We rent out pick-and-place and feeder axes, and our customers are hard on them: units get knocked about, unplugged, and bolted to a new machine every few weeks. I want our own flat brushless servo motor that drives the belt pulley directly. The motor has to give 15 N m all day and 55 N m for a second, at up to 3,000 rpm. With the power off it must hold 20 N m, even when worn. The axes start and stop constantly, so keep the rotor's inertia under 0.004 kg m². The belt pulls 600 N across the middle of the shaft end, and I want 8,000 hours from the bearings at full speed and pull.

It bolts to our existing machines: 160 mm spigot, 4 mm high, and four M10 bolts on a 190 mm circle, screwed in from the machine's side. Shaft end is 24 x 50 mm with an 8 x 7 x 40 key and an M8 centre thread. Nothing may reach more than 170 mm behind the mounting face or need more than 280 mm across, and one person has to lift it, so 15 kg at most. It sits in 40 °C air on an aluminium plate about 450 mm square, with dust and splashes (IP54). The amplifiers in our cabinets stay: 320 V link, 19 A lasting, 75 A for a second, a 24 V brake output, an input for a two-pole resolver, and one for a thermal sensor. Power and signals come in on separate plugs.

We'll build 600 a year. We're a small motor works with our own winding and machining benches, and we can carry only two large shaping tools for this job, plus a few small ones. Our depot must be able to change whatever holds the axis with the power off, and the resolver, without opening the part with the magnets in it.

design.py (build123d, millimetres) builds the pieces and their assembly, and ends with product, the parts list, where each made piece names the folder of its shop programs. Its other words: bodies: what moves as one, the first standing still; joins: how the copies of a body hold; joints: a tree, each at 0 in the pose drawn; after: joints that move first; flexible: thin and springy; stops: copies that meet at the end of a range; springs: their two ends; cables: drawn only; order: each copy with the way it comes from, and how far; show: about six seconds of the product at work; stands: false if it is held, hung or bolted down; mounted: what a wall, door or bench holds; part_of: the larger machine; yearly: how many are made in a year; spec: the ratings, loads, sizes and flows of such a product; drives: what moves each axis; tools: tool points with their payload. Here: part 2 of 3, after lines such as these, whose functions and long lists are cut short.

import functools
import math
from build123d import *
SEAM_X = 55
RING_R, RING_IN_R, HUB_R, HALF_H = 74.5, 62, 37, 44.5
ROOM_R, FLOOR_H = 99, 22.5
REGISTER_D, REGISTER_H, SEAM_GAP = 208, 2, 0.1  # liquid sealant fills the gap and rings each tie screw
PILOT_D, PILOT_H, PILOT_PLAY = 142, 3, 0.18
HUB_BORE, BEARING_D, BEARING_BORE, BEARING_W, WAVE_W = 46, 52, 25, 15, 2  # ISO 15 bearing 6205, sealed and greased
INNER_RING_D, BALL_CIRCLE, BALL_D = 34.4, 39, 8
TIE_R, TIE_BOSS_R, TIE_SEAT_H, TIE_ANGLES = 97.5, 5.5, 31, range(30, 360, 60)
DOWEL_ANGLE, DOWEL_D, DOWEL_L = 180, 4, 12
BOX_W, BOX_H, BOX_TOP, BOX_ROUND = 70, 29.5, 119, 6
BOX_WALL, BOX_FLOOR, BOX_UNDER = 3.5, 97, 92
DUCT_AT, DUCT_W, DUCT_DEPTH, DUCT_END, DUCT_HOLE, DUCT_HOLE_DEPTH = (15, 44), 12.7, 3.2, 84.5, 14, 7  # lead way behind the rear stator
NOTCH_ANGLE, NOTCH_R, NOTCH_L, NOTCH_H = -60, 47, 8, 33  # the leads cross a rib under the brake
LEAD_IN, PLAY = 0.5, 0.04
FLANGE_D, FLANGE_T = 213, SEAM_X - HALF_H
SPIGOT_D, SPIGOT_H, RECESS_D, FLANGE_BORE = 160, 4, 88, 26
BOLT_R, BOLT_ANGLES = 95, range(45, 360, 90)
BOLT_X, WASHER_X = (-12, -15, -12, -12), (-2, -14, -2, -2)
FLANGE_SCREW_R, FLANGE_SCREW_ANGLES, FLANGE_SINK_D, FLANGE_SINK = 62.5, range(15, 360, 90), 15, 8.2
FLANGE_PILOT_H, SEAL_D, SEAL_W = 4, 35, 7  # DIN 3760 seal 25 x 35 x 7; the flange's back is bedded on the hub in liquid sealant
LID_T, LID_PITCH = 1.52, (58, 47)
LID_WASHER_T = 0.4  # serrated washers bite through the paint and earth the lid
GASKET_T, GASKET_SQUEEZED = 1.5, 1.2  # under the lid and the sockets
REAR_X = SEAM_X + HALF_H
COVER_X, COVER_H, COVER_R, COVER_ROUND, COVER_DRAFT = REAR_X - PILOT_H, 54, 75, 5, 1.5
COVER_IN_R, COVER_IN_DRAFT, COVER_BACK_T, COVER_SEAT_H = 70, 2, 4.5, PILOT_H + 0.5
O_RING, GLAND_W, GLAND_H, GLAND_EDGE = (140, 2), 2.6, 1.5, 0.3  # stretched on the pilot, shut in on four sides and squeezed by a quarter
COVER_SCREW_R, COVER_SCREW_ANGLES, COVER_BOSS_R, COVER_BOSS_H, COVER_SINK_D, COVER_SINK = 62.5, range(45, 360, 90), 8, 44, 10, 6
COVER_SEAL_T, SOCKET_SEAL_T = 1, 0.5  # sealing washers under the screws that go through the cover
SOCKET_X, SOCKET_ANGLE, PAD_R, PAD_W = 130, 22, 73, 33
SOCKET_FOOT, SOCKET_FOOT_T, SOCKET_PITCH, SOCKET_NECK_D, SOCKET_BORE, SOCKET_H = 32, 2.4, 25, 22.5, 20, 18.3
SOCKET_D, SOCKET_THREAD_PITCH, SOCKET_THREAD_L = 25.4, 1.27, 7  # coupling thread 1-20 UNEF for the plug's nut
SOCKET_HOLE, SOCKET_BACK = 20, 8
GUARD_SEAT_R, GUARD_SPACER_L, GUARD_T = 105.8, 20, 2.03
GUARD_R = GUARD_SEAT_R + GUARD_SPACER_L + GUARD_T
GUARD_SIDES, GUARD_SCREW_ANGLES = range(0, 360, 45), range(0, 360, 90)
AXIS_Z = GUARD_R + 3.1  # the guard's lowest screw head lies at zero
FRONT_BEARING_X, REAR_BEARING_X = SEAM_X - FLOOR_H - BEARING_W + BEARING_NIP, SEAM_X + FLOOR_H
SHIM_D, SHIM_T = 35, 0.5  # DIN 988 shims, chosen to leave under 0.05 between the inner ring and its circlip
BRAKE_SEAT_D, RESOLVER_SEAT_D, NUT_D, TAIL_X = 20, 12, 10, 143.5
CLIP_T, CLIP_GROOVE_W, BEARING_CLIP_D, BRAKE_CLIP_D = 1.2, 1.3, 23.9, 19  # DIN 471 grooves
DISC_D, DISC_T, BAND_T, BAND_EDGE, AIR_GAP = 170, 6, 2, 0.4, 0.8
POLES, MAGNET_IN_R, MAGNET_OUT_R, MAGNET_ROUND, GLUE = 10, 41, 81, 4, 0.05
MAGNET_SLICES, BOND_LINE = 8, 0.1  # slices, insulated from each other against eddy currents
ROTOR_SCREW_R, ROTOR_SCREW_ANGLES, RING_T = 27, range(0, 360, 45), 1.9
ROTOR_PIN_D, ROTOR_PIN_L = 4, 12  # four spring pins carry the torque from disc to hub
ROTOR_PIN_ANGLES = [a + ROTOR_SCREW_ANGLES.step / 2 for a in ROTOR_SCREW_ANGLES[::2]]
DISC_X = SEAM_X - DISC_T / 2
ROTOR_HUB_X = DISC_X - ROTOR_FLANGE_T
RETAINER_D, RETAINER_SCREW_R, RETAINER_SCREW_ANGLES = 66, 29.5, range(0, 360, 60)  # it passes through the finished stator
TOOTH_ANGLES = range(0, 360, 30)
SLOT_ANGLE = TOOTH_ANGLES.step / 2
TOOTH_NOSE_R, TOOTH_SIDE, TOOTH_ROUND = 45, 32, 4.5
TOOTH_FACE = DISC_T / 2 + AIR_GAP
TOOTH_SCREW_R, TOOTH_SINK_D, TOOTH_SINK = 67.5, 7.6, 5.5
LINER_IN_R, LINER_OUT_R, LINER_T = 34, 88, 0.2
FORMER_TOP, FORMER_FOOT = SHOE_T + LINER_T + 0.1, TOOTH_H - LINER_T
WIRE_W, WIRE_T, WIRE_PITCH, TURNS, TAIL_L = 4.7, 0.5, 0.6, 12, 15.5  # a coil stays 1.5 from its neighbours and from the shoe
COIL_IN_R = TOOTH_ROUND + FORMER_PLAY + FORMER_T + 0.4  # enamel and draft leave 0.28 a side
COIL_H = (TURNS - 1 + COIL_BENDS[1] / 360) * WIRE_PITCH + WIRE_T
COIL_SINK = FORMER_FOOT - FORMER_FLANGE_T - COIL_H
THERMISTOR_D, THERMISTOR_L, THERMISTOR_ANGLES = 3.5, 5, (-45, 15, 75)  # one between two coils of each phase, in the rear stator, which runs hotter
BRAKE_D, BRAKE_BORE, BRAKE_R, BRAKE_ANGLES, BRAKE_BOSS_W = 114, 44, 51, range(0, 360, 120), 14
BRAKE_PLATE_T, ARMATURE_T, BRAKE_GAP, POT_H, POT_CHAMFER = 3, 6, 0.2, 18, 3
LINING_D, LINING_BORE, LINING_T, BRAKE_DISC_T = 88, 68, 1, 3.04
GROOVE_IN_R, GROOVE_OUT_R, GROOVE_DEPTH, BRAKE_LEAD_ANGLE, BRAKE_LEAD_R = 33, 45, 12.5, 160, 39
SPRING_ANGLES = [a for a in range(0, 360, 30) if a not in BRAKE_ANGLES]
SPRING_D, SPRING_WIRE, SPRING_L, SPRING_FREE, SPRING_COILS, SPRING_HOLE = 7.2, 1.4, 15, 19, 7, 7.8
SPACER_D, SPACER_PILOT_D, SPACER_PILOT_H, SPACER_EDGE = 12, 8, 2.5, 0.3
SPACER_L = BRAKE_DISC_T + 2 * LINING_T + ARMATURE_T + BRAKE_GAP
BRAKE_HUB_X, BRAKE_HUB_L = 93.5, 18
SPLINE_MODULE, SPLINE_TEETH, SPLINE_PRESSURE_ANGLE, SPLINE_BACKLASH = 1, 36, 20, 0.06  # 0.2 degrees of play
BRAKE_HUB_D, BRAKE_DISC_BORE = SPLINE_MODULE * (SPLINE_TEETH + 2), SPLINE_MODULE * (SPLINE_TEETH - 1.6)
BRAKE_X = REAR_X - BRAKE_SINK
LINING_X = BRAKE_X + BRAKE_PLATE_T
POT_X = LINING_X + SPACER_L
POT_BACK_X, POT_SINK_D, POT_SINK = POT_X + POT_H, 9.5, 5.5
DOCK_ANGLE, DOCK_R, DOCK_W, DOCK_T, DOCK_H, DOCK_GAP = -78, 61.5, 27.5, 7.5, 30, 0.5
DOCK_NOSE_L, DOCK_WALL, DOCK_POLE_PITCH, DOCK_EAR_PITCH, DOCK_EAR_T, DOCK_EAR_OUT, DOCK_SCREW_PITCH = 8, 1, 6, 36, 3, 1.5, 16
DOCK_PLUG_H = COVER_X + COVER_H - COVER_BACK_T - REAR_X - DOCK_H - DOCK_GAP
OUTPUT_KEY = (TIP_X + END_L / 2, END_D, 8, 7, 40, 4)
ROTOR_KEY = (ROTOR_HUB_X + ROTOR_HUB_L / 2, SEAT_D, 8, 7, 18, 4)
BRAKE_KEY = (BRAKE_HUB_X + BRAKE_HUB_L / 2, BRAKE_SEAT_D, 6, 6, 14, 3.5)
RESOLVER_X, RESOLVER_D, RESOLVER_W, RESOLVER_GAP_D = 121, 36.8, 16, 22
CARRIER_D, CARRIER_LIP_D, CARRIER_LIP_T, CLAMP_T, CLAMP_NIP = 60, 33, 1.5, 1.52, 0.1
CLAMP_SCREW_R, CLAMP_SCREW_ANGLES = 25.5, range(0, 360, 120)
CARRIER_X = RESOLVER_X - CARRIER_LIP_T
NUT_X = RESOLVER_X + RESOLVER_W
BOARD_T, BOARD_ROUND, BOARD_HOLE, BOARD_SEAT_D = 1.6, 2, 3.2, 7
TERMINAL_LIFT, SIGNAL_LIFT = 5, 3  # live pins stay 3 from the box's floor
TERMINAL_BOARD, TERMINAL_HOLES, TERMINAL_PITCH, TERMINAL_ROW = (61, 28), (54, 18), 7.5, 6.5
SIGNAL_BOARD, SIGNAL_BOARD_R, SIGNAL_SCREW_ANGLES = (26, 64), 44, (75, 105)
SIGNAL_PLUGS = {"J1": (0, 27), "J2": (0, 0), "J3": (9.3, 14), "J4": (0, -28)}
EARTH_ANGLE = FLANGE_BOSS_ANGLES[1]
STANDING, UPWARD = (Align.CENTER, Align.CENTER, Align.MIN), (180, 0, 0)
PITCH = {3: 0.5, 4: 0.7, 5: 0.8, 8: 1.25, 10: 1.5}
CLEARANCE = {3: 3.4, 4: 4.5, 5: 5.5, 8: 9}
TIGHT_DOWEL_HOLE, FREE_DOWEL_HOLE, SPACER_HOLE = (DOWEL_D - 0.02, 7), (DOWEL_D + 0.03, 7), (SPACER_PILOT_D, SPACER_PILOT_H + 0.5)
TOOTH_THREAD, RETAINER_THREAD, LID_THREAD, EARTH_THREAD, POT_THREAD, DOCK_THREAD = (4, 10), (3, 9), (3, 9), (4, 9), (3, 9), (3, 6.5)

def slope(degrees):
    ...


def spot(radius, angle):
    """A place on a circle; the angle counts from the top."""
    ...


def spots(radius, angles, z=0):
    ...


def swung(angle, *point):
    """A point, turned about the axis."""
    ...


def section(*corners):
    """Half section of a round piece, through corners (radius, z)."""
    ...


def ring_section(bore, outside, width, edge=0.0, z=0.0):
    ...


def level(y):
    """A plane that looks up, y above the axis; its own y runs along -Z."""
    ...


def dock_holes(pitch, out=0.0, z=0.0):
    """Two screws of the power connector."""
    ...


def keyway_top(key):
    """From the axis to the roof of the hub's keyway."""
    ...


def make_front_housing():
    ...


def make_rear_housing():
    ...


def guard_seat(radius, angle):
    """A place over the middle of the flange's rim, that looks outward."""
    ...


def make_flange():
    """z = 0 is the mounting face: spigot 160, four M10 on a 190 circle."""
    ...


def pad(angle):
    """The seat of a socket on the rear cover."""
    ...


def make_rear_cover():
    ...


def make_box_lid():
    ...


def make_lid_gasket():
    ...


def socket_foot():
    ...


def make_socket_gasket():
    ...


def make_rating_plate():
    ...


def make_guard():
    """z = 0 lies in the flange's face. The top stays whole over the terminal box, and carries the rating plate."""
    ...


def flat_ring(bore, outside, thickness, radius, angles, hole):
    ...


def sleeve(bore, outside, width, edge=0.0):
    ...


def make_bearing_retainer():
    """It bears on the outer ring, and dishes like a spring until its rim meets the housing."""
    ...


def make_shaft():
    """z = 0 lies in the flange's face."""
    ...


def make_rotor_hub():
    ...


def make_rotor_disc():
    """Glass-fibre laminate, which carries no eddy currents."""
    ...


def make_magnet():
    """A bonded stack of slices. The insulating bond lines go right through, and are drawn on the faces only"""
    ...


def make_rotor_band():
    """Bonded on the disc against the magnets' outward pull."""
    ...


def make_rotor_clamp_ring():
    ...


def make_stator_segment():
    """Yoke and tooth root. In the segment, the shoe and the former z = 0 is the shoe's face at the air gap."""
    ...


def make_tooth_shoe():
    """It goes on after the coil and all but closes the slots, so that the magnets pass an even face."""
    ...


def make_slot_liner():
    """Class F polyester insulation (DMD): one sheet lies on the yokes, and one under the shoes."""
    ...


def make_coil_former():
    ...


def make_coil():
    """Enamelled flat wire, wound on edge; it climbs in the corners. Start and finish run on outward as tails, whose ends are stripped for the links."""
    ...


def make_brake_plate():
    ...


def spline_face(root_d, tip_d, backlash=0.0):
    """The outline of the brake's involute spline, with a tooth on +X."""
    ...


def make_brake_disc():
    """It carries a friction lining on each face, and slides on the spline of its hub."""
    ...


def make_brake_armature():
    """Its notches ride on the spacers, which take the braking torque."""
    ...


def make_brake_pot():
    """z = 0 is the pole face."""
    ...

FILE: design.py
def make_brake_spacer():
    """Sets the brake's gap and leads the coil's heat away; its ends centre the pot on the housing."""
    bore, pilot, body, c = CLEARANCE[5] / 2, (SPACER_PILOT_D - PLAY) / 2, SPACER_D / 2, SPACER_EDGE
    low, high = -BRAKE_PLATE_T - SPACER_PILOT_H, SPACER_L + SPACER_PILOT_H
    with BuildPart() as spacer:
        revolve(section((bore, low), (pilot - c, low), (pilot, low + c), (pilot, 0), (body, 0), (body, SPACER_L), (pilot, SPACER_L), (pilot, high - c), (pilot - c, high), (bore, high)), Axis.Z)
    return spacer.part


def make_brake_hub():
    with BuildPart() as hub:
        revolve(ring_section(BRAKE_SEAT_D, BRAKE_HUB_D, BRAKE_HUB_L, LEAD_IN), Axis.Z)
        extrude(spline_face(BRAKE_HUB_D - 4.5 * SPLINE_MODULE, BRAKE_HUB_D + SPLINE_MODULE / 2, SPLINE_BACKLASH), BRAKE_HUB_L, dir=(0, 0, 1), mode=Mode.INTERSECT)
        Box(BRAKE_KEY[2], keyway_top(BRAKE_KEY), BRAKE_HUB_L, align=(Align.CENTER, Align.MIN, Align.MIN), mode=Mode.SUBTRACT)
    return hub.part


def make_resolver_carrier():
    """Aluminium, which keeps the brake's flux from the resolver."""
    lip, seat, pilot, rim, c = CARRIER_LIP_D / 2, (RESOLVER_D + PLAY) / 2, (BRAKE_BORE - PLAY) / 2, CARRIER_D / 2, LEAD_IN
    face, top = POT_BACK_X - CARRIER_X, NUT_X - CLAMP_NIP - CARRIER_X
    with BuildPart() as carrier:
        revolve(section((lip, 0), (pilot - c, 0), (pilot, c), (pilot, face), (rim, face), (rim, top - c), (rim - c, top), (seat + c, top), (seat, top - c),
                        (seat, CARRIER_LIP_T), (lip, CARRIER_LIP_T)), Axis.Z)
        with Locations(spots(CLAMP_SCREW_R, CLAMP_SCREW_ANGLES)):
            Hole(CLEARANCE[3] / 2)
    return carrier.part


def make_resolver_clamp_ring():
    return flat_ring(CARRIER_LIP_D, CARRIER_D, CLAMP_T, CLAMP_SCREW_R, CLAMP_SCREW_ANGLES, CLEARANCE[3])


# ---------------------------------------------------------------- boards

SIGNAL_BOARD_AT = spot(SIGNAL_BOARD_R, sum(SIGNAL_SCREW_ANGLES) / 2)
SIGNAL_BOARD_HOLES = [(x - SIGNAL_BOARD_AT[0], y) for x, y, _ in spots(BRAKE_R, SIGNAL_SCREW_ANGLES)]
TERMINAL_BOARD_HOLES = [(i * TERMINAL_HOLES[0] / 2, j * TERMINAL_HOLES[1] / 2) for i in (-1, 1) for j in (-1, 1)]


def board(size, holes):
    with BuildPart() as blank:
        with BuildSketch():
            RectangleRounded(*size, BOARD_ROUND)
            with Locations(holes):
                Circle(BOARD_HOLE / 2, mode=Mode.SUBTRACT)
        extrude(amount=BOARD_T)
    return blank.part


def make_terminal_board():
    return board(TERMINAL_BOARD, TERMINAL_BOARD_HOLES)


def make_signal_board():
    return board(SIGNAL_BOARD, SIGNAL_BOARD_HOLES)


# ---------------------------------------------------------------- bought parts

def shank(size, length):
    return [(size / 2, 0), (size / 2, size / 10 - length), (size * 0.4, -length), (0, -length)]


def cap_screw(size, length):
    head, key = {3: (5.5, 2.5), 4: (7, 3), 5: (8.5, 4), 8: (13, 6)}[size]
    with BuildPart() as screw:
        revolve(section((0, size), (head / 2 - size / 10, size), (head / 2, size * 0.9), (head / 2, 0), *shank(size, length)), Axis.Z)
        with BuildSketch(Plane.XY.offset(size)):
            RegularPolygon(key / 2, 6, major_radius=False)
        extrude(amount=-size * 0.55, mode=Mode.SUBTRACT)
    return screw.part


def pan_screw(size, length):
    head, height = {3: (5.6, 2.4), 4: (8, 3.1)}[size]
    with BuildPart() as screw:
        revolve(section((0, height), (head / 2, height, height * 0.55), (head / 2, 0), *shank(size, length)), Axis.Z)
        with BuildSketch(Plane.XY.offset(height)):
            Rectangle(size, size / 4)
            Rectangle(size / 4, size)
        extrude(amount=-height * 0.55, mode=Mode.SUBTRACT)
    return screw.part


def make_mounting_bolt():
    with BuildPart() as bolt:
        revolve(section((0, 6.4), (8, 6.4), (9.3, 5.65), (9.3, 0), *shank(10, 25)), Axis.Z)
        with BuildSketch():
            RegularPolygon(8, 6, major_radius=False)
        extrude(amount=25, both=True, mode=Mode.INTERSECT)
    return bolt.part


def bearing_rings():
    """The inner ring with its raceway, and the outer ring with balls, cage and seals as one"""
    with BuildPart() as inner:
        revolve(ring_section(BEARING_BORE, INNER_RING_D, BEARING_W, LEAD_IN), Axis.Z)
        with Locations((0, 0, BEARING_W / 2)):
            Torus(BALL_CIRCLE / 2, BALL_D / 2 + PLAY, mode=Mode.SUBTRACT)
    with BuildPart() as outer:
        revolve(ring_section(INNER_RING_D + 2 * PLAY, BEARING_D, BEARING_W, LEAD_IN), Axis.Z)
        with Locations((0, 0, BEARING_W / 2)):
            Torus(BALL_CIRCLE / 2, BALL_D / 2)
    return inner.part, outer.part


def make_dowel():
    with BuildPart() as pin:
        Cylinder(DOWEL_D / 2, DOWEL_L, align=STANDING)
        chamfer(pin.edges().filter_by(GeomType.CIRCLE), 0.4)
    return pin.part


def make_resolver_nut():
    with BuildPart() as nut:
        with BuildSketch():
            RegularPolygon(8, 6, major_radius=False)
            Circle(NUT_D / 2, mode=Mode.SUBTRACT)
        extrude(amount=5)
    return nut.part


def parallel_key(key):
    _, d, width, height, length, depth = key
    with BuildPart() as bar:
        with BuildSketch(level(d / 2 - depth)):
            SlotOverall(length, width, rotation=90)
        extrude(amount=height)
        chamfer(bar.faces().sort_by(Axis.Y)[-1].edges(), 0.3)
    return bar.part


def circlip(groove, band):
    with BuildPart() as clip:
        with BuildSketch():
            Circle(groove / 2 + band)
            with Locations((0, -groove / 2 - 2)):
                RectangleRounded(11, 5, 1.5)
            Circle(groove / 2, mode=Mode.SUBTRACT)
            with Locations((0, -groove / 2 - 2.2)):
                Rectangle(2, 8, mode=Mode.SUBTRACT)
                with GridLocations(6.5, 0, 2, 1):
                    Circle(1, mode=Mode.SUBTRACT)
        extrude(amount=CLIP_T)
    return clip.part


def make_shaft_seal():
    lip, rim = BEARING_BORE / 2, SEAL_D / 2
    with BuildPart() as seal:
        revolve(section((lip + 0.5, 0), (rim, 0), (rim, SEAL_W), (rim - 1.2, SEAL_W), (rim - 1.2, 1.5), (lip + 2, 1.5), (lip + 2, 6), (lip + 0.8, 6), (lip, 5), (lip, 4.5), (lip + 0.8, 2)), Axis.Z)
    return seal.part


def make_cover_o_ring():
    """As it sits, stretched on the pilot."""
    with BuildPart() as ring:
        Torus((PILOT_D - PILOT_PLAY + O_RING[1]) / 2, O_RING[1] / 2)
    return ring.part


def coupling_groove():
    """The groove of a socket's thread, turn by turn."""
    pitch = SOCKET_THREAD_PITCH
    root, mouth, flat = SOCKET_D / 2 - 0.6 * pitch, SOCKET_D / 2 + 0.05, pitch / 12
    half = flat + (mouth - root) * slope(30)
    with BuildPart(mode=Mode.PRIVATE) as turn:
        sweep(section((root, -flat), (mouth, -half), (mouth, half), (root, flat)), Edge.make_helix(pitch, pitch, root), is_frenet=True)
    return [Pos(0, 0, SOCKET_H - SOCKET_THREAD_L + k * pitch) * Rot(0, 0, 45) * turn.part for k in range(-1, math.ceil(SOCKET_THREAD_L / pitch))]


def socket(pins, pin_d):
    """A round panel socket with a square foot, a coupling thread and a key in its barrel; z = 0 is the panel."""
    floor, thread = SOCKET_H - 11, SOCKET_H - SOCKET_THREAD_L
    back, neck, barrel, bore = SOCKET_HOLE / 2 - 0.2, SOCKET_NECK_D / 2, SOCKET_D / 2, SOCKET_BORE / 2
    with BuildPart() as body:
        extrude(socket_foot(), SOCKET_FOOT_T)
        revolve(section((0, -SOCKET_BACK), (back, -SOCKET_BACK), (back, 0), (neck, 0), (neck, thread - 1), (barrel, thread), (barrel, SOCKET_H, 0.5),
                        (barrel - 1.5, SOCKET_H), (bore, SOCKET_H - 2), (bore, floor), (0, floor)), Axis.Z)
        add(coupling_groove(), mode=Mode.SUBTRACT)
        with Locations((0, bore - 0.1, floor)):
            Box(2, 2, 9, align=STANDING)
        with Locations([(x, y, floor) for x, y, _ in pins]):
            Cylinder(pin_d / 2, 7, align=STANDING)
    return body.part


def make_signal_socket():
    return socket(spots(2.6, range(0, 360, 120)) + spots(7, range(20, 360, 40)), 1.6)


def make_power_socket():
    """It stands behind the terminal box"""
    return socket(spots(5, range(45, 360, 90)), 2.5)


def make_earth_lug():
    with BuildPart() as lug:
        with BuildSketch():
            Circle(4)
            Rectangle(12, 4, align=(Align.MAX, Align.CENTER))
            Circle(2.15, mode=Mode.SUBTRACT)
        extrude(amount=0.8)
        with Locations((-9.5, 0, 2)):
            Cylinder(1.9, 5, rotation=(0, 90, 0))
    return lug.part


def make_lead_grommet():
    with BuildPart() as bush:
        revolve(section((1.6, -4), (2.75, -4), (2.75, 0), (4, 0), (4, 1.2, 0.5), (1.6, 1.2)), Axis.Z)
    return bush.part


def make_thermistor():
    with BuildPart() as sensor:
        Cylinder(THERMISTOR_D / 2, THERMISTOR_L)
    return sensor.part


def make_star_splice():
    with BuildPart() as splice:
        with BuildSketch(Plane.YZ):
            SlotOverall(8.4, 3.4, rotation=90)
            SlotOverall(7.4, 2.4, rotation=90, mode=Mode.SUBTRACT)
        extrude(amount=3, both=True)
    return splice.part


def make_dock_socket():
    """The power connector's half on the rear housing; z = 0 is its foot."""
    with BuildPart() as body:
        with BuildSketch():
            SlotOverall(DOCK_W, DOCK_T)
        extrude(amount=DOCK_H)
        with BuildSketch(Plane.XY.offset(DOCK_H)):
            SlotOverall(DOCK_W - 2 * DOCK_WALL, DOCK_T - 2 * DOCK_WALL)
        extrude(amount=-DOCK_NOSE_L, mode=Mode.SUBTRACT)
        chamfer(body.faces().sort_by(Axis.Z)[-1].inner_wires()[0].edges(), LEAD_IN)
        with BuildSketch():
            with Locations((0, DOCK_EAR_OUT)):
                SlotCenterToCenter(DOCK_EAR_PITCH, 6.4)
                with GridLocations(DOCK_EAR_PITCH, 0, 2, 1):
                    Circle(CLEARANCE[3] / 2, mode=Mode.SUBTRACT)
        extrude(amount=DOCK_EAR_T)
    return body.part


def make_dock_plug():
    """Its half in the cover, with a floating nose and two threaded inserts; z = 0 is its foot."""
    with BuildPart() as body:
        with BuildSketch():
            SlotOverall(DOCK_W - 2 * DOCK_WALL - 0.4, DOCK_T - 2 * DOCK_WALL - 0.4)
        extrude(amount=DOCK_PLUG_H + DOCK_NOSE_L)
        chamfer(body.faces().sort_by(Axis.Z)[-1].edges(), 2 * LEAD_IN)
        with BuildSketch():
            SlotOverall(DOCK_W, DOCK_T)
        extrude(amount=DOCK_PLUG_H)
        with GridLocations(DOCK_SCREW_PITCH, 0, 2, 1):
            Hole(DOCK_THREAD[0] / 2, DOCK_THREAD[1])
    return body.part


# ---------------------------------------------------------------- places

def rearward(x):
    """On the axis at x, with the piece's +Z toward the back."""
    return Plane((x, 0, AXIS_Z), (0, 1, 0), (1, 0, 0)).location


def forward(x):
    return Plane((x, 0, AXIS_Z), (0, -1, 0), (-1, 0, 0)).location


def circle(place, radius, angles, z=0):
    return [place * Pos(*p) for p in spots(radius, angles, z)]


FRONT, REAR, OVER = forward(SEAM_X), rearward(SEAM_X), Rot(180, 0, 0)
TEETH = [half * Rot(0, 0, a) * Pos(0, 0, TOOTH_FACE) for half in (FRONT, REAR) for a in TOOTH_ANGLES]
LID = REAR * level(BOX_TOP + GASKET_SQUEEZED).location
TERMINALS = REAR * level(BOX_FLOOR + TERMINAL_LIFT).location
SIGNALS = rearward(POT_BACK_X + SIGNAL_LIFT) * Pos(*SIGNAL_BOARD_AT)
COVER_SEATS = circle(rearward(COVER_X + COVER_H - COVER_SINK), COVER_SCREW_R, COVER_SCREW_ANGLES)
PADS = [rearward(COVER_X) * pad(a) for a in (SOCKET_ANGLE, -SOCKET_ANGLE)]
SOCKETS = [p * Pos(0, 0, GASKET_SQUEEZED) for p in PADS]
SOCKET_SEATS = [s * p * Pos(0, 0, SOCKET_FOOT_T) for s in SOCKETS for p in GridLocations(SOCKET_PITCH, SOCKET_PITCH, 2, 2)]
LINERS = [half * Pos(0, 0, TOOTH_FACE + z) for half in (FRONT, REAR) for z in (FORMER_FOOT, FORMER_TOP - LINER_T)]
HALF_SLOT, NOSE_ALONG = spot(TOOTH_NOSE_R, -SLOT_ANGLE)
SENSOR_R = NOSE_ALONG + TOOTH_SIDE + math.sqrt((COIL_IN_R + WIRE_W + THERMISTOR_D / 2) ** 2 - HALF_SLOT ** 2)
SENSOR_H = TOOTH_FACE + COIL_SINK + COIL_H / 2
STAR_ANGLE, STAR_R, STAR_H = 339, 90.3, 14.5
DOCK = Rot(0, 0, DOCK_ANGLE) * Pos(0, DOCK_R)
DOCK_SEATS = [rearward(COVER_X) * Pos(*p) for p in dock_holes(DOCK_SCREW_PITCH, z=COVER_H)]
EARTH = Rot(0, 0, EARTH_ANGLE) * Pos(0, FLANGE_SCREW_R, HALF_H) * Rot(0, 0, 175)

if __name__ == "__main__":
    segment, former, coil, magnet, spacer = make_stator_segment(), make_coil_former(), make_coil(), make_magnet(), make_brake_spacer()
    inner_ring, outer_ring = bearing_rings()
    shoe, liner, thermistor, lining = make_tooth_shoe(), make_slot_liner(), make_thermistor(), sleeve(LINING_BORE, LINING_D, LINING_T)
    spring = sleeve(SPRING_D - 2 * SPRING_WIRE, SPRING_D, SPRING_L)
    bolt, bolt_washer, tie_washer, rotor_pin = make_mounting_bolt(), sleeve(10.5, 20, 2), sleeve(5.3, 10, 1), sleeve(2.4, ROTOR_PIN_D, ROTOR_PIN_L, 0.3)
    terminal_spacer, signal_spacer = sleeve(BOARD_HOLE, 6, TERMINAL_LIFT), sleeve(BOARD_HOLE, 6, SIGNAL_LIFT)
    cover_seal, socket_seal, lid_washer = sleeve(5.7, 9, COVER_SEAL_T), sleeve(3.2, 7, SOCKET_SEAL_T), sleeve(3.2, 6, LID_WASHER_T)
    segment_screw, rotor_screw, tie_screw, flange_screw = cap_screw(4, 20), cap_screw(4, 14), cap_screw(5, 45), cap_screw(8, 20)
    brake_screw, clamp_screw, cover_screw, retainer_screw = cap_screw(5, 40), cap_screw(3, 16), cap_screw(5, 55), cap_screw(3, 10)
    pan_m3, socket_screw, terminal_screw = pan_screw(3, 10), pan_screw(3, 8), pan_screw(3, 12)
    guard_spacer, guard_screw = sleeve(4.3, 9, GUARD_SPACER_L), pan_screw(4, 30)
    assembly = Compound(children=[
        FRONT * make_front_housing(),  # Front housing-1
        REAR * make_rear_housing(),  # Rear housing-1
        FRONT * Pos(*spot(TIE_R, DOWEL_ANGLE), REGISTER_H + TIGHT_DOWEL_HOLE[1] - DOWEL_L) * make_dowel(),  # Dowel-1
        *[p * tie_washer for p in circle(FRONT, TIE_R, TIE_ANGLES, TIE_SEAT_H)],  # Tie washer
        *[p * tie_screw for p in circle(FRONT, TIE_R, TIE_ANGLES, TIE_SEAT_H + 1)],  # Tie screw
        rearward(0) * make_flange(),  # Flange-1
        *[p * OVER * flange_screw for p in circle(rearward(FLANGE_SINK - SPIGOT_H), FLANGE_SCREW_R, FLANGE_SCREW_ANGLES)],  # Flange screw
        rearward(FLANGE_T + FLANGE_PILOT_H - SEAL_W) * make_shaft_seal(),  # Shaft seal-1
        *[rearward(x) * Pos(*spot(BOLT_R, a)) * OVER * bolt for x, a in zip(BOLT_X, BOLT_ANGLES)],  # Mounting bolt
        *[rearward(x) * Pos(*spot(BOLT_R, a)) * bolt_washer for x, a in zip(WASHER_X, BOLT_ANGLES)],  # Mounting washer
        *[p * segment for p in TEETH],  # Stator segment
        *[p * former for p in TEETH],  # Coil former
        *[p * Pos(0, 0, COIL_SINK) * coil for p in TEETH],  # Coil
        *[p * liner for p in LINERS],  # Slot liner
        *[p * shoe for p in TEETH],  # Tooth shoe
        *[p * Pos(0, TOOTH_SCREW_R, TOOTH_SINK) * OVER * segment_screw for p in TEETH],  # Segment screw
        rearward(FRONT_BEARING_X) * outer_ring,  # Bearing outer ring-1
        rearward(REAR_BEARING_X) * outer_ring,  # Bearing outer ring-2
        rearward(FRONT_BEARING_X) * inner_ring,  # Bearing inner ring-1
        rearward(REAR_BEARING_X) * inner_ring,  # Bearing inner ring-2
        rearward(FRONT_BEARING_X + BEARING_W) * make_bearing_retainer(),  # Bearing retainer-1
        *[p * retainer_screw for p in circle(rearward(FRONT_BEARING_X + BEARING_W + RING_T), RETAINER_SCREW_R, RETAINER_SCREW_ANGLES)],  # Retainer screw
        rearward(FRONT_BEARING_X - SHIM_T) * sleeve(BEARING_BORE + 0.1, SHIM_D, SHIM_T),  # Bearing shim-1
        rearward(FRONT_BEARING_X - SHIM_T - CLIP_T) * circlip(BEARING_CLIP_D, 3),  # Bearing circlip-1
        rearward(REAR_BEARING_X + BEARING_W) * sleeve(44, BEARING_D - 0.5, WAVE_W),  # Wave spring-1
        rearward(0) * make_shaft(),  # Shaft-1
        rearward(OUTPUT_KEY[0]) * parallel_key(OUTPUT_KEY),  # Output key-1
        rearward(ROTOR_KEY[0]) * parallel_key(ROTOR_KEY),  # Rotor key-1
        rearward(BRAKE_KEY[0]) * parallel_key(BRAKE_KEY),  # Brake key-1
        rearward(ROTOR_HUB_X) * make_rotor_hub(),  # Rotor hub-1
        rearward(DISC_X) * make_rotor_disc(),  # Rotor disc-1
        rearward(DISC_X) * make_rotor_band(),  # Rotor band-1
        *[rearward(DISC_X) * Rot(0, 0, k * 360 / POLES) * magnet for k in range(POLES)],  # Magnet
        *[p * rotor_pin for p in circle(rearward(DISC_X - ROTOR_PIN_L / 2), ROTOR_SCREW_R, ROTOR_PIN_ANGLES)],  # Rotor pin
        rearward(DISC_X + DISC_T) * make_rotor_clamp_ring(),  # Rotor clamp ring-1
        *[p * rotor_screw for p in circle(rearward(DISC_X + DISC_T + RING_T), ROTOR_SCREW_R, ROTOR_SCREW_ANGLES)],  # Rotor screw
        rearward(BRAKE_HUB_X) * make_brake_hub(),  # Brake hub-1
        rearward(BRAKE_HUB_X + BRAKE_HUB_L) * circlip(BRAKE_CLIP_D, 2.6),  # Brake circlip-1
        rearward(BRAKE_X) * make_brake_plate(),  # Brake plate-1
        rearward(LINING_X + LINING_T) * make_brake_disc(),  # Brake disc-1
        *[rearward(x) * lining for x in (LINING_X, LINING_X + LINING_T + BRAKE_DISC_T)],  # Brake lining
        rearward(POT_X - BRAKE_GAP - ARMATURE_T) * make_brake_armature(),  # Brake armature-1
        *[p * spacer for p in circle(rearward(LINING_X), BRAKE_R, BRAKE_ANGLES)],  # Brake spacer
        *[p * spring for p in circle(rearward(POT_X - BRAKE_GAP), BRAKE_R, SPRING_ANGLES)],  # Brake spring
        rearward(POT_X) * make_brake_pot(),  # Brake pot-1
        rearward(POT_X + 0.5) * sleeve(2 * GROOVE_IN_R + 0.4, 2 * GROOVE_OUT_R - 0.4, GROOVE_DEPTH - 0.5, 0.5),  # Brake coil-1
        rearward(POT_BACK_X) * Pos(*spot(BRAKE_LEAD_R, BRAKE_LEAD_ANGLE)) * make_lead_grommet(),  # Lead grommet-1
        *[p * brake_screw for p in circle(rearward(POT_BACK_X - POT_SINK), BRAKE_R, BRAKE_ANGLES)],  # Brake screw
        rearward(CARRIER_X) * make_resolver_carrier(),  # Resolver carrier-1
        rearward(RESOLVER_X) * sleeve(RESOLVER_GAP_D + 0.3, RESOLVER_D, RESOLVER_W, 0.5),  # Resolver stator-1
        rearward(RESOLVER_X) * sleeve(RESOLVER_SEAT_D, RESOLVER_GAP_D - 0.3, RESOLVER_W, 0.5),  # Resolver rotor-1
        rearward(NUT_X) * make_resolver_nut(),  # Resolver nut-1
        rearward(NUT_X) * make_resolver_clamp_ring(),  # Resolver clamp ring-1
        *[p * clamp_screw for p in circle(rearward(NUT_X + CLAMP_T), CLAMP_SCREW_R, CLAMP_SCREW_ANGLES)],  # Clamp screw
        TERMINALS * make_terminal_board(),  # Terminal board-1
        SIGNALS * make_signal_board(),  # Signal board-1
        *[TERMINALS * Pos(*p, -TERMINAL_LIFT) * terminal_spacer for p in TERMINAL_BOARD_HOLES],  # Box spacer
        *[TERMINALS * Pos(*p, BOARD_T) * terminal_screw for p in TERMINAL_BOARD_HOLES],  # Box screw
        *[SIGNALS * Pos(*p, -SIGNAL_LIFT) * signal_spacer for p in SIGNAL_BOARD_HOLES],  # Board spacer
        *[SIGNALS * Pos(*p, BOARD_T) * pan_m3 for p in SIGNAL_BOARD_HOLES],  # Board screw
        *[p * thermistor for p in circle(REAR, SENSOR_R, THERMISTOR_ANGLES, SENSOR_H)],  # Thermistor
        REAR * Rot(0, 0, STAR_ANGLE) * Pos(0, STAR_R, STAR_H) * make_star_splice(),  # Star splice-1
        REAR * EARTH * make_earth_lug(),  # Earth lug-1
        REAR * EARTH * Pos(0, 0, 0.8) * pan_screw(4, 8),  # Earth screw-1
        rearward(REAR_X) * DOCK * make_dock_socket(),  # Dock socket-1
        *[rearward(REAR_X) * Pos(*p) * socket_screw for p in dock_holes(DOCK_EAR_PITCH, DOCK_EAR_OUT, DOCK_EAR_T)],  # Dock screw
        rearward(COVER_X + COVER_H - COVER_BACK_T) * DOCK * OVER * make_dock_plug(),  # Dock plug-1
        *[p * socket_seal for p in DOCK_SEATS],  # Plug washer
        *[p * Pos(0, 0, SOCKET_SEAL_T) * pan_m3 for p in DOCK_SEATS],  # Plug screw
        rearward(COVER_X) * make_rear_cover(),  # Rear cover-1
        rearward(COVER_X + GLAND_H / 2) * make_cover_o_ring(),  # Cover O-ring-1
        *[p * cover_seal for p in COVER_SEATS],  # Cover washer
        *[p * Pos(0, 0, COVER_SEAL_T) * cover_screw for p in COVER_SEATS],  # Cover screw
        *[p * make_socket_gasket() for p in PADS],  # Socket gasket
        SOCKETS[0] * make_signal_socket(),  # Signal socket-1
        SOCKETS[1] * make_power_socket(),  # Power socket-1
        *[p * socket_seal for p in SOCKET_SEATS],  # Socket washer
        *[p * Pos(0, 0, SOCKET_SEAL_T) * socket_screw for p in SOCKET_SEATS],  # Socket screw
        REAR * level(BOX_TOP).location * make_lid_gasket(),  # Lid gasket-1
        LID * make_box_lid(),  # Box lid-1
        rearward(0) * make_guard(),  # Guard-1
        *[rearward(0) * guard_seat(GUARD_SEAT_R, a) * guard_spacer for a in GUARD_SCREW_ANGLES],  # Guard spacer
        *[rearward(0) * guard_seat(GUARD_R, a) * guard_screw for a in GUARD_SCREW_ANGLES],  # Guard screw
        REAR * level(GUARD_R).location * make_rating_plate(),  # Rating plate-1
        *[LID * p * Pos(0, 0, LID_T) * lid_washer for p in GridLocations(*LID_PITCH, 2, 2)],  # Lid washer
        *[LID * p * Pos(0, 0, LID_T + LID_WASHER_T) * pan_m3 for p in GridLocations(*LID_PITCH, 2, 2)],  # Lid screw
    ])


# ---------------------------------------------------------------- wiring

# Leads and links of 2.5 mm2 for the phases, and thin cores and flat cables for the signals
# Each winding is linked on a jig before it goes in: the links lie across the stripped tails and are resistance-brazed to them. The stator is then
# impregnated under vacuum with filled class H epoxy. Ties, resin, and the sleeves on the joints and where leads pass the casting are left out
PHASE_D, LINK_D, FLAT_D, CORE_D, BEND = 2.6, 2.4, 1.2, 0.8, 3.3
LINK_R, LINK_SWERVE, SENSOR_LEAD_R = 89.6, 5.5, 87.6
TAIL_ANGLE = SLOT_ANGLE - math.degrees(math.asin((HALF_SLOT - COIL_IN_R - WIRE_W / 2) / LINK_R))  # the start lies so far after its tooth, the finish before it
LAP_ANGLE, LAP_H = math.degrees(0.4 * WIRE_W / LINK_R), (LINK_D + WIRE_T) / 2
COIL_START, COIL_FINISH = TOOTH_FACE + COIL_SINK + WIRE_T / 2, TOOTH_FACE + COIL_SINK + COIL_H - WIRE_T / 2
JOINT_H = (COIL_FINISH - LAP_H, COIL_FINISH - LAP_H, COIL_FINISH + LAP_H)  # where U, V and W lie on their finishes
LINK_H = ((10.3, 17, 19.9), (10.3, 17, 19.9), (10.3, 13, 19.9))  # heights of U, V and W as they pass a finish of U, of V and of W
RISER_H, DUCT_H = 20, FLOOR_H + DUCT_DEPTH / 2
# Neighbouring coils are joined start to start, so that their fields are opposed. A pair: its first tooth, its phase, and the way that the current goes round.
# The rear pairs face the front ones, and their fields add.
FRONT_PAIRS = [(a, (k + 1) % 3, 1 if k % 2 else -1) for k, a in enumerate(TOOTH_ANGLES[1::2])]
REAR_PAIRS = [(TOOTH_ANGLES[-1] - a, phase, way) for a, phase, way in FRONT_PAIRS[::-1]]
LOOP_ANGLE, LOOP_X = 16, 106  # a service loop in the signal leads lets a hand reach J1 before the cover is home
TERMINAL_ENTRY = (BOX_FLOOR + TERMINAL_LIFT + BOARD_T + 4, TERMINAL_ROW + 2)
PASSAGE_R, PLUG_X, LOFT_X = BRAKE_D / 2 + 3, POT_BACK_X + SIGNAL_LIFT + BOARD_T + 5, TAIL_X + 0.5
PHASE_COLOURS, EARTH_COLOUR = ("#7a4a22 plastic", "black plastic", "grey plastic"), "#9bbf30 plastic"


def lead(place, d, finish, corners):
    """A cable through corners, each rounded to BEND diameters where there is room."""
    points = [(place * Pos(*c)).position for c in corners]
    runs = [b - a for a, b in zip(points, points[1:])]
    wanted = [0, *(BEND * d * slope(u.get_angle(v) / 2) for u, v in zip(runs, runs[1:])), 0]
    through = []
    for start, run, a, b in zip(points, runs, wanted, wanted[1:]):
        gentle, tight = a and b and max(a, b) < d, a + b > run.length - 1
        marks = [run.length / 2] if gentle else [run.length * a / (a + b)] if tight else [a if a == 0 or a >= d else None, run.length - b if b == 0 or b >= d else None]
        way = run.normalized()
        through += [["frame", [round(v, 2) for v in start + way * m], [round(v, 3) for v in way]] for m in marks if m is not None]
    return {"d": d, "finish": finish, "through": through}


def round_stator(pairs, phase, first, last):
    """Corners of a link between two places (angle, height). It weaves past the finishes on its way, and goes round the end of its own."""
    passed = []
    for tooth, owner, _ in pairs:
        own = owner == phase
        passed += [(tooth - TAIL_ANGLE, LINK_H[owner][phase], False), (tooth + TOOTH_ANGLES.step - TAIL_ANGLE, JOINT_H[phase] if own else LINK_H[owner][phase], own)]
    marks = [(*first, False), *[m for m in passed if first[0] + 3 < m[0] < last[0] - 3], (*last, False)]
    corners = []
    for (a, z, swerves), (b, z_next, swerves_next) in zip(marks, marks[1:]):
        corners.append((*spot(LINK_R + LINK_SWERVE * swerves, a), z))
        if b - a > 20:
            corners += [(*spot(LINK_R + 0.3 + out * LINK_SWERVE * swerves_next, a + (b - a) * along), z + (z_next - z) * up)
                        for along, up, out in ((0.25, 0.05, 0), (0.5, 0.3, 0), (0.75, 1, 0.9))]
        elif abs(z_next - z) > 2 * LINK_D:
            corners.append((*spot(LINK_R + 1, a + (b - a) * (0.35 if z < z_next else 0.75)), min(z, z_next) - 0.2))
    return [*corners, (*spot(LINK_R, last[0]), last[1])]


def winding(half, pairs):
    """Each phase goes once round: from its terminal through two pairs of coils, and on to the far terminal or, in the rear, to the star point."""
    def terminal(phase, side):
        x = side * (phase + 0.5) * TERMINAL_PITCH
        return (-math.degrees(math.asin(x / LINK_R)) % 360, RISER_H), [(x, TERMINAL_ENTRY[0], RISER_H), (x, *TERMINAL_ENTRY)]

    def star(height):
        return (STAR_ANGLE - 8, height), spots(STAR_R, (STAR_ANGLE - 3, STAR_ANGLE + LAP_ANGLE), height)

    bridge, cables = COIL_START - LAP_H, []
    for phase, colour in enumerate(PHASE_COLOURS):
        leaves, riser = terminal(phase, -1)
        for tooth, _, way in [pair for pair in pairs if pair[1] == phase]:
            teeth = (tooth, tooth + TOOTH_ANGLES.step)
            inlet, outlet = (a - TAIL_ANGLE for a in teeth[::way])
            enters = (inlet + math.copysign(LAP_ANGLE, inlet - leaves[0]), JOINT_H[phase])
            cables.append(lead(half, LINK_D, colour, riser[::-1] + round_stator(pairs, phase, leaves, enters)))
            cables.append(lead(half, LINK_D, colour, round_stator([], phase, (teeth[0] + TAIL_ANGLE - LAP_ANGLE, bridge), (teeth[1] + TAIL_ANGLE + LAP_ANGLE, bridge))))
            leaves, riser = (outlet - LAP_ANGLE, JOINT_H[phase]), []
        end, riser = terminal(phase, 1) if half is FRONT else star(STAR_H + (phase - 1) * LINK_D)
        cables.append(lead(half, LINK_D, colour, round_stator(pairs, phase, leaves, end) + riser))
    return cables


def power_leads():
    """From the power socket to the plug in the cover; from its mate under the brake and behind the rear stator to the terminals, and to the earth screw."""
    back, contact, cables = PAD_R + GASKET_SQUEEZED - SOCKET_BACK, SOCKET_X - SEAM_X, []
    for colour, (across, along) in zip((*PHASE_COLOURS, EARTH_COLOUR), ((1, 1), (1, -1), (-1, -1), (-1, 1))):
        x, z, over, bow = 3.5 * across, contact + 3.5 * along, contact + 5.5 + 2.5 * along, 42 + 2 * across
        cables.append(lead(REAR, PHASE_D, colour, [
            *[swung(-SOCKET_ANGLE, x, *p) for p in ((back, z), (back - 3.6, z), (back - 11, over), (bow, over))],
            *[swung(DOCK_ANGLE, -x, r, over) for r in (bow, DOCK_R - DOCK_T / 2)]]))
    for phase, colour in enumerate(PHASE_COLOURS):
        x, side, pole = (phase + 0.5) * TERMINAL_PITCH, DUCT_AT[0] + 2.7 * phase - 2.2, (1.5 - phase) * DOCK_POLE_PITCH
        lane, low = NOTCH_R + 3.2 * (phase - 1), NOTCH_H + PHASE_D / 2 + 0.5
        cables.append(lead(REAR, PHASE_D, colour, [
            *[swung(DOCK_ANGLE, pole, DOCK_R - 2.2, z) for z in (HALF_H, low)], *[swung(NOTCH_ANGLE, s, lane, low) for s in (5, -5)],
            (side + 3, DUCT_AT[1] - 7 + 2 * phase, low + 4), (side, DUCT_AT[1] - 2, DUCT_H), (side, BOX_UNDER, DUCT_H), (x, TERMINAL_ENTRY[0], RISER_H), (x, *TERMINAL_ENTRY)]))
    lug, rise = [tuple((EARTH * Pos(x, 0, 2)).position) for x in (-12, -21)], HALF_H + 20
    return [*cables, lead(REAR, PHASE_D, EARTH_COLOUR, [*lug, (*lug[1][:2], rise), swung(DOCK_ANGLE, DOCK_W / 2 + 10, DOCK_R, rise), swung(DOCK_ANGLE, DOCK_W / 2, DOCK_R, rise)])]

def signal_leads():
    back, brake = PAD_R + GASKET_SQUEEZED - SOCKET_BACK, spot(BRAKE_LEAD_R, BRAKE_LEAD_ANGLE)

    def to_plug(name, *corners, aside=0, finish="grey plastic", d=FLAT_D):
        x, y = (a + b for a, b in zip(SIGNAL_BOARD_AT, SIGNAL_PLUGS[name]))
        return lead(rearward(0), d, finish, [*corners, (x + aside, y, LOFT_X), (x + aside, y, PLUG_X)])

    def service_loop(turn):
        down, up = SOCKET_ANGLE + turn, SOCKET_ANGLE + LOOP_ANGLE / 2 - turn
        return [(*spot(r, a), x) for r, a, x in ((back, down - 2, SOCKET_X), (PASSAGE_R + 1, down - 2, SOCKET_X), (PASSAGE_R + 1, down - 7, LOOP_X + turn),
                                                 (PASSAGE_R + 1, up + 2, LOOP_X + turn), (PASSAGE_R + 1, up, SOCKET_X + 7), (SIGNAL_BOARD_R - 4 - turn, up, LOFT_X))]

    def to_sensor(first, last, x):
        """Round the coils' outer ends, and in to the thermistor."""
        count = math.ceil(abs(last - first) / 7.5)
        return [*spots(SENSOR_LEAD_R + 0.2, [first + (last - first) * k / count for k in range(count + 1)], x), (*spot(SENSOR_R + THERMISTOR_D / 2, last), x)]

    def sensor_lead(angle, s):
        side, cross, duct, out = DUCT_AT[0] - 4.8 - s / 2, 1.5 + s / 2, SEAM_X + DUCT_H + s / 2, -32 + s / 2
        return to_plug("J3", *to_sensor(cross, angle, SEAM_X + SENSOR_H + 0.5)[::-1], (*spot(LINK_R, cross), duct), (side, LINK_R, duct), (side, DUCT_AT[1] - 1, duct),
                       (side + 1, DUCT_AT[1] - 1, BRAKE_X - 4 + s / 2), *[(*spot(PASSAGE_R, out), x) for x in (BRAKE_X - 4 + s / 2, LOOP_X)],
                       *[(*spot(PASSAGE_R, s / 2), x) for x in (POT_BACK_X - 8, LOFT_X)], (-s, 20, LOFT_X), aside=s, finish="white plastic", d=CORE_D)

    chain = SEAM_X + SENSOR_H - 0.5
    return [
        # the brake's two cores, and a flat cable of eight for resolver and thermistors
        *[to_plug("J1", *service_loop(turn), aside=aside, finish=colour) for turn, aside, colour in ((-2, -5.6, "red plastic"), (0, -4.2, "blue plastic"), (2, 1, "grey plastic"))],
        to_plug("J2", (-14, 0, NUT_X), (-14, 0, LOFT_X)),
        sensor_lead(THERMISTOR_ANGLES[0], -1), sensor_lead(THERMISTOR_ANGLES[-1], 1),
        *[lead(rearward(0), CORE_D, "white plastic", [(*spot(SENSOR_R + THERMISTOR_D / 2, a), chain), *to_sensor(a, b, chain)]) for a, b in zip(THERMISTOR_ANGLES, THERMISTOR_ANGLES[1:])],
        *[to_plug("J4", *[(brake[0], brake[1] + 0.7 * s, x) for x in (POT_X + GROOVE_DEPTH, LOFT_X)], aside=s, finish=colour)
          for s, colour in ((-1, "red plastic"), (1, "blue plastic"))],
    ]


# ---------------------------------------------------------------- product

def copies(name, last, first=1):
    return [f"{name}-{k}" for k in range(first, last + 1)]


def made(name, material, finish):
    return {name: {"folder": name.lower().replace(" ", "_"), "material": material, "finish": finish}}


def put(what, way=None, travel=60):
    step = {"put": [what] if isinstance(what, str) else what}
    return {**step, "from": list(way), "travel": travel} if way else step


def stator_steps(name, number, way, *fittings):
    """The winding is built and linked aside, and goes onto the segments as one; the shoes close it in."""
    def own(piece):
        return copies(piece, number * len(TOOTH_ANGLES), (number - 1) * len(TOOTH_ANGLES) + 1)

    return [*[put(segment, way) for segment in own("Stator segment")],
            {"group": name, "steps": [put(f"Slot liner-{2 * number - 1}"), put(own("Coil former"), way), put(own("Coil"), way), *fittings]}, put(f"@{name}", way),
            put(f"Slot liner-{2 * number}", way), put(own("Tooth shoe"), way), put(own("Segment screw"), way)]


def socket_steps(name, number, angle):
    way = (0, *spot(1, angle))
    return [put(f"Socket gasket-{number}", way), put(name, way), *[put(copies(part, 4 * number, 4 * number - 3), way) for part in ("Socket washer", "Socket screw")]]


AHEAD, BEHIND, ABOVE = (-1, 0, 0), (1, 0, 0), (0, 0, 1)
BLACK = "#12141c paint"
DOCK_UNIT = "keyed floating blind-mate connector, 3 crimp poles and leading earth, 600 V 30 A, 150 C"

product = {
    "name": "Pancake servo motor",
    "yearly": 600,
    "pieces": {
        **made("Front housing", "aluminium A356", BLACK),
        **made("Rear housing", "aluminium A356", BLACK),
        **made("Rear cover", "aluminium A356", BLACK),
        **made("Flange", "aluminium 6061-T6", "aluminium"),
        **made("Box lid", "steel DC01", BLACK),
        **made("Lid gasket", "silicone", "black rubber"),
        **made("Socket gasket", "silicone", "black rubber"),
        **made("Rating plate", "aluminium 5052-H32", "aluminium"),
        **made("Guard", "aluminium 5052-H32", BLACK),  # bare under its spacers, which earth it
        **made("Bearing retainer", "stainless steel 304", "stainless steel"),
        **made("Shaft", "alloy steel 42CrMo4", "blackened steel"),
        **made("Rotor hub", "steel C45", "steel"),
        **made("Rotor disc", "phenolic laminate", "#8a6a35 plastic"),
        **made("Rotor band", "stainless steel 304", "stainless steel"),
        **made("Rotor clamp ring", "stainless steel 304", "stainless steel"),
        **made("Stator segment", "sintered steel", "steel"),
        **made("Tooth shoe", "sintered steel", "steel"),
        **made("Slot liner", "PET", "white plastic"),
        **made("Coil former", "PPS-GF40", "#e6dfc8 plastic"),
        **made("Coil", "copper", "copper"),  # class H enamel fills the gaps between the turns
        **made("Brake plate", "steel C45", "steel"),
        **made("Brake disc", "aluminium 7075-T6", "aluminium"),
        **made("Brake armature", "mild steel S235", "steel"),
        **made("Brake pot", "mild steel S235", "zinc steel"),
        **made("Brake spacer", "brass C360", "brass"),
        **made("Brake spring", "spring steel", "steel"),
        **made("Brake hub", "steel C45", "steel"),
        **made("Resolver carrier", "aluminium 6061-T6", "aluminium"),
        **made("Resolver clamp ring", "stainless steel 304", "stainless steel"),
        **made("Terminal board", "FR4", "green plastic"),  # both boards are Tg 170
        **made("Signal board", "FR4", "green plastic"),
        "Magnet": {"bought": f"laminated NdFeB N42UH sector magnet, R{MAGNET_IN_R} to R{MAGNET_OUT_R} x {DISC_T}, {MAGNET_SLICES} insulated slices, magnetised through its thickness, 180 C",
                   "material": "NdFeB", "finish": "dark grey paint", "grams": 58},
        "Brake lining": {"bought": f"friction ring {LINING_D}x{LINING_BORE}x{LINING_T}, organic holding-brake grade, friction 0.38 on steel and 0.30 at least, to 250 C",
                         "material": "friction lining", "finish": "#4a3b2e plastic", "grams": 5},
        "Bearing shim": {"bought": "shim ring DIN 988 25x35x0.5", "material": "steel", "finish": "steel", "grams": 1.8},
        "Bearing outer ring": {"bought": "BEARING 6205"},
        "Bearing inner ring": {"bought": "BEARING 6205"},
        "Wave spring": {"bought": "bearing preload wave spring for a 52 bore, 4 free, 150 N at 2", "material": "spring steel", "finish": "steel", "grams": 4},
        "Shaft seal": {"bought": "lip seal DIN 3760 A 25x35x7 FKM", "material": "rubber FKM", "finish": "black rubber", "grams": 7},
        "Cover O-ring": {"bought": "O-ring ISO 3601 {}x{} FKM".format(*O_RING), "material": "rubber FKM", "finish": "black rubber", "grams": 2.6},
        "Bearing circlip": {"bought": "circlip DIN 471 25x1.2", "material": "spring steel", "finish": "blackened steel", "grams": 2, "flexible": True},
        "Brake circlip": {"bought": "circlip DIN 471 20x1.2", "material": "spring steel", "finish": "blackened steel", "grams": 1.5, "flexible": True},
        "Output key": {"bought": "parallel key DIN 6885 A 8x7x40", "material": "steel C45", "finish": "blackened steel", "grams": 17},
        "Rotor key": {"bought": "parallel key DIN 6885 A 8x7x18", "material": "steel C45", "finish": "steel", "grams": 7},
        "Brake key": {"bought": "parallel key DIN 6885 A 6x6x14", "material": "steel C45", "finish": "steel", "grams": 3.5},
        "Brake coil": {"bought": "potted brake coil 24 V 30 W, class H", "material": "copper", "finish": "copper", "grams": 200},
        "Lead grommet": {"bought": "silicone grommet for a 5.5 hole", "material": "silicone", "finish": "black rubber", "grams": 0.2},
        "Resolver stator": {"bought": "brushless hollow-shaft resolver size 15, 2 poles, 7 V 10 kHz", "material": "steel", "finish": "steel", "grams": 62},
        "Resolver rotor": {"bought": "brushless hollow-shaft resolver size 15, 2 poles, 7 V 10 kHz", "material": "steel", "finish": "steel", "grams": 28},
        "Thermistor": {"bought": "PTC thermistor 145 C, one of a triple to DIN 44082, bead and leads with reinforced insulation to IEC 61800-5-1, tested at 4 kV",
                       "material": "epoxy", "finish": "white plastic", "grams": 0.2},
        "Signal socket": {"bought": "sealed keyed round panel socket with screw coupling 1-20 UNEF, 12 crimp pins, 5 A, 125 C", "material": "PA6-GF30",
                          "finish": "black plastic", "grams": 14},
        "Power socket": {"bought": "sealed keyed round panel socket with screw coupling 1-20 UNEF, 3 crimp pins and earth, 600 V 25 A, 125 C", "material": "PA6-GF30",
                         "finish": "black plastic", "grams": 16},
        "Dock socket": {"bought": f"socket of a {DOCK_UNIT}", "material": "PPS-GF40", "finish": "black plastic", "grams": 12},
        "Dock plug": {"bought": f"plug of a {DOCK_UNIT}", "material": "PPS-GF40", "finish": "black plastic", "grams": 10,
                      "threads": [{"male": False, "d": 3, "pitch": PITCH[3], "from": [x, 0, 0], "to": [x, 0, DOCK_THREAD[1]]} for x in (-DOCK_SCREW_PITCH / 2, DOCK_SCREW_PITCH / 2)]},
        "Star splice": {"bought": "insulated parallel crimp splice for three wires of 2.5 mm2", "material": "copper", "finish": "white plastic", "grams": 0.5},
        "Earth lug": {"bought": "crimp ring terminal M4", "material": "copper", "finish": "tin", "grams": 1},
        "Board spacer": {"bought": "PPS spacer 3.2x6x3", "material": "PPS-GF40", "finish": "white plastic", "grams": 0.1},
        "Box spacer": {"bought": "PPS spacer 3.2x6x5", "material": "PPS-GF40", "finish": "white plastic", "grams": 0.1},
        "Guard spacer": {"bought": "stainless steel spacer 4.3x9x20", "material": "stainless steel 304", "finish": "stainless steel", "grams": 8},
        "Rotor pin": {"bought": "spring pin ISO 8752 4x12", "material": "spring steel", "finish": "blackened steel", "grams": 0.7},  # 4.5 free; drawn closed
        "Cover washer": {"bought": "bonded sealing washer M5, 5.7x9x1, steel with an NBR lip", "material": "steel", "finish": "zinc steel", "grams": 0.3},
        "Lid washer": {"bought": "serrated lock washer DIN 6798 A 3.2", "material": "spring steel", "finish": "zinc steel", "grams": 0.06},  # drawn flat
        "Socket washer": {"bought": "NYLON M3", "finish": "black plastic"},
        "Plug washer": {"bought": "NYLON M3", "finish": "black plastic"},
        # Every screw inside the motor, the tie and flange screws and the resolver nut go in with thread locker, which is not listed as a join
        "Dowel": {"bought": "ISO2338 4x12"},
        "Tie screw": {"bought": "ISO4762 M5x45", "finish": "zinc steel"},
        "Tie washer": {"bought": "ISO7089 M5"},
        "Flange screw": {"bought": "ISO4762 M8x20", "finish": "blackened steel"},
        "Mounting bolt": {"bought": "ISO4017 M10x25", "finish": "blackened steel"},  # they draw up against the machine's plate
        "Mounting washer": {"bought": "ISO7089 M10"},
        "Segment screw": {"bought": "ISO4762 M4x20", "finish": "stainless steel"},  # A2, which carries no flux
        "Retainer screw": {"bought": "ISO4762 M3x10"},
        "Rotor screw": {"bought": "ISO4762 M4x14"},
        "Brake screw": {"bought": "ISO4762 M5x40"},
        "Clamp screw": {"bought": "ISO4762 M3x16"},
        "Resolver nut": {"bought": "ISO4035 M10x1"},
        "Board screw": {"bought": "ISO7045 M3x10"},
        "Box screw": {"bought": "ISO7045 M3x12"},
        "Earth screw": {"bought": "ISO7045 M4x8"},
        "Dock screw": {"bought": "ISO7045 M3x8"},
        "Plug screw": {"bought": "ISO7045 M3x10", "finish": "zinc steel"},
        "Cover screw": {"bought": "ISO4762 M5x55"},
        "Socket screw": {"bought": "ISO7045 M3x8", "finish": "zinc steel"},
        "Lid screw": {"bought": "ISO7045 M3x10", "finish": "zinc steel"},
        "Guard screw": {"bought": "ISO7045 M4x30", "finish": "zinc steel"},
    },
    "bodies": {
        "frame": ["Front housing-1"],
        "rotor": ["Shaft-1", "Output key-1", "Rotor key-1", "Brake key-1", "Rotor hub-1", "Rotor disc-1", "Rotor band-1", "Rotor clamp ring-1",
                  *copies("Magnet", POLES), *copies("Rotor screw", 8), *copies("Rotor pin", 4), *copies("Bearing inner ring", 2), "Bearing shim-1", "Bearing circlip-1",
                  "Brake hub-1", "Brake circlip-1", "Brake disc-1", *copies("Brake lining", 2), "Resolver rotor-1", "Resolver nut-1"],
        "armature": ["Brake armature-1"],
    },
    "joins": [
        ["Dowel-1", "Front housing-1", "press"], ["Shaft seal-1", "Flange-1", "press"], *[[pin, "Rotor hub-1", "press"] for pin in copies("Rotor pin", 4)],
        *[[part, "Shaft-1", "press"] for part in ("Rotor hub-1", *copies("Bearing inner ring", 2))],
        ["Output key-1", "Shaft-1", "press"],  # P9 on h9 is a transition fit; in use the driven hub shuts the key in
        *[[part, "Rotor disc-1", "glue"] for part in ("Rotor band-1", *copies("Magnet", POLES))],  # hot-cured epoxy; the magnets lie north and south in turn
        *[[lining, "Brake disc-1", "glue"] for lining in copies("Brake lining", 2)],  # bonded hot
        # impregnating resin
        *[[f"Coil former-{k}", part, "glue"] for k in range(1, len(TEETH) + 1) for part in (f"Coil-{k}", f"Slot liner-{1 if k <= len(TOOTH_ANGLES) else 3}")],
        *[[f"Stator segment-{k}", f"Slot liner-{1 if k <= len(TOOTH_ANGLES) else 3}", "glue"] for k in range(1, len(TEETH) + 1)],
        *[[f"Thermistor-{k}", f"Coil-{13 + a % 360 // TOOTH_ANGLES.step}", "glue"] for k, a in enumerate(THERMISTOR_ANGLES, 1)],
        ["Brake coil-1", "Brake pot-1", "glue"], ["Lead grommet-1", "Brake pot-1", "glue"],
        ["Rating plate-1", "Guard-1", "glue"],
    ],
    "joints": [{"name": "shaft", "type": "hinge", "on": "frame", "moves": "rotor", "at": [SEAM_X, 0, AXIS_Z], "axis": [1, 0, 0], "after": {"brake": BRAKE_GAP}},
               {"name": "brake", "type": "slide", "on": "frame", "moves": "armature", "at": [POT_X, 0, AXIS_Z], "axis": [1, 0, 0], "range": [0, BRAKE_GAP]}],
    "stops": [{"joint": "brake", "at": 0, "between": ["Brake armature-1", "Brake disc-1"]},
              {"joint": "brake", "at": BRAKE_GAP, "between": ["Brake armature-1", "Brake pot-1"]}],
    "springs": [{"copy": f"Brake spring-{k}", "from": ["frame", [POT_X - BRAKE_GAP + SPRING_L, y, AXIS_Z + z]], "to": ["armature", [POT_X - BRAKE_GAP, y, AXIS_Z + z]]}
                for k, (y, z, _) in enumerate(spots(BRAKE_R, SPRING_ANGLES), 1)],
    # 96 turns a phase, 0.9 mWb a tooth and five pole pairs give 0.82 N m/A with hot magnets: 15 N m at 18.3 A, 55 N m at 72 A, 152 V between leads at 3000 rpm.
    # Cogging is 0.2 N m, 60 times a turn. At 15 N m and 3000 rpm the losses are: winding 158 W, iron 133, magnets 9, brake coil 22, bearings and seal 25.
    # Without the guard the rating holds at 40 C on a machine face that cools like an aluminium plate 450 square (6 W/K with the fins): housing 98 C, brake 109, coils and magnets 117.
    # On a plate 305 square (4.4 W/K) each is 21 K hotter, which leaves 7 K to the thermistors' 145 C. What the guard adds to all of these is to be tested.
    # The brake's nine springs press with 1030 N on two faces at radius 39: 30 N m at a friction of 0.38, and 23.5 N m at 0.30 when worn to a gap of 0.3.
    # Its coil lifts the armature with 305 ampere-turns, or 420 when so worn, and gives 480 when hot at 21.6 V.
    "drives": [{"joint": "shaft", "by": ["Stator segment-1", "Magnet-1"], "rated": 15, "peak": 55, "speed": 18000, "brake": True}],
    "tools": [{"on": "Shaft-1", "at": [OUTPUT_KEY[0], 0, AXIS_Z], "payload_kg": 60}],  # a belt's pull of 600 N across the shaft
    # Rails, all from the servo amplifier in its cabinet:
    #   U, V, W: three phases from a 320 V link, 19 A lasting, 75 A for a second; power socket, dock plug and socket, 2.5 mm2 PTFE leads, terminal board,
    #     front stator, terminal board, rear stator, star splice. Earth: power socket, dock plug and socket, its own screw in the rear housing.
    #   Brake: 24 V, 1.25 A from the amplifier's brake output; signal socket, J1.1 and J1.2, suppressor D1, J4, brake coil.
    #     D1 clamps at 40 V, so that the current is gone in 30 ms.
    #   Resolver: 7 V, 10 kHz, 50 mA, with sine and cosine back to the resolver input; signal socket, J1.3 to J1.8, J2.
    #   Thermistors: 2.5 V, 2 mA from the temperature input; signal socket, J1.9 and J1.10, J3, the three in series.
    #   Fuses, current limit and stop button belong to the cabinet; the button cuts the phases and the 24 V, and the springs apply the brake.
    "cables": [*winding(FRONT, FRONT_PAIRS), *winding(REAR, REAR_PAIRS), *power_leads(), *signal_leads()],
    "order": [
        put("Front housing-1"), put("Dowel-1", BEHIND), *stator_steps("front winding", 1, BEHIND),
        put(["Bearing outer ring-1", "Bearing inner ring-1"], BEHIND), put("Bearing retainer-1", BEHIND), put(copies("Retainer screw", 6), BEHIND),
        {"group": "magnet disc", "steps": [put("Rotor disc-1"), put("Rotor band-1", BEHIND), put(copies("Magnet", POLES), BEHIND)]},
        {"group": "rotor", "steps": [put("Shaft-1"), put("Rotor key-1", ABOVE), put("Rotor hub-1", BEHIND, 110), put("@magnet disc", BEHIND, 110),
                                     put(copies("Rotor pin", 4), BEHIND, 110), put("Rotor clamp ring-1", BEHIND, 110), put(copies("Rotor screw", 8), BEHIND, 110),
                                     put(["Bearing outer ring-2", "Bearing inner ring-2"], BEHIND, 80), put("Brake key-1", ABOVE, 90)]},
        put("@rotor", BEHIND, 130), put("Bearing shim-1", AHEAD, 90), put("Bearing circlip-1", AHEAD, 90),
        {"group": "rear half", "steps": [
            put("Rear housing-1"), put("Dock socket-1", BEHIND), put(copies("Dock screw", 2), BEHIND), put("Earth lug-1", BEHIND), put("Earth screw-1", BEHIND),
            *stator_steps("rear winding", 2, AHEAD, *[put(f"Thermistor-{k}", (0, *spot(1, a))) for k, a in enumerate(THERMISTOR_ANGLES, 1)], put("Star splice-1", ABOVE)),
            put("Wave spring-1", AHEAD)]},
        put("@rear half", BEHIND, 110), put(copies("Tie washer", 6), AHEAD, 90), put(copies("Tie screw", 6), AHEAD, 130),
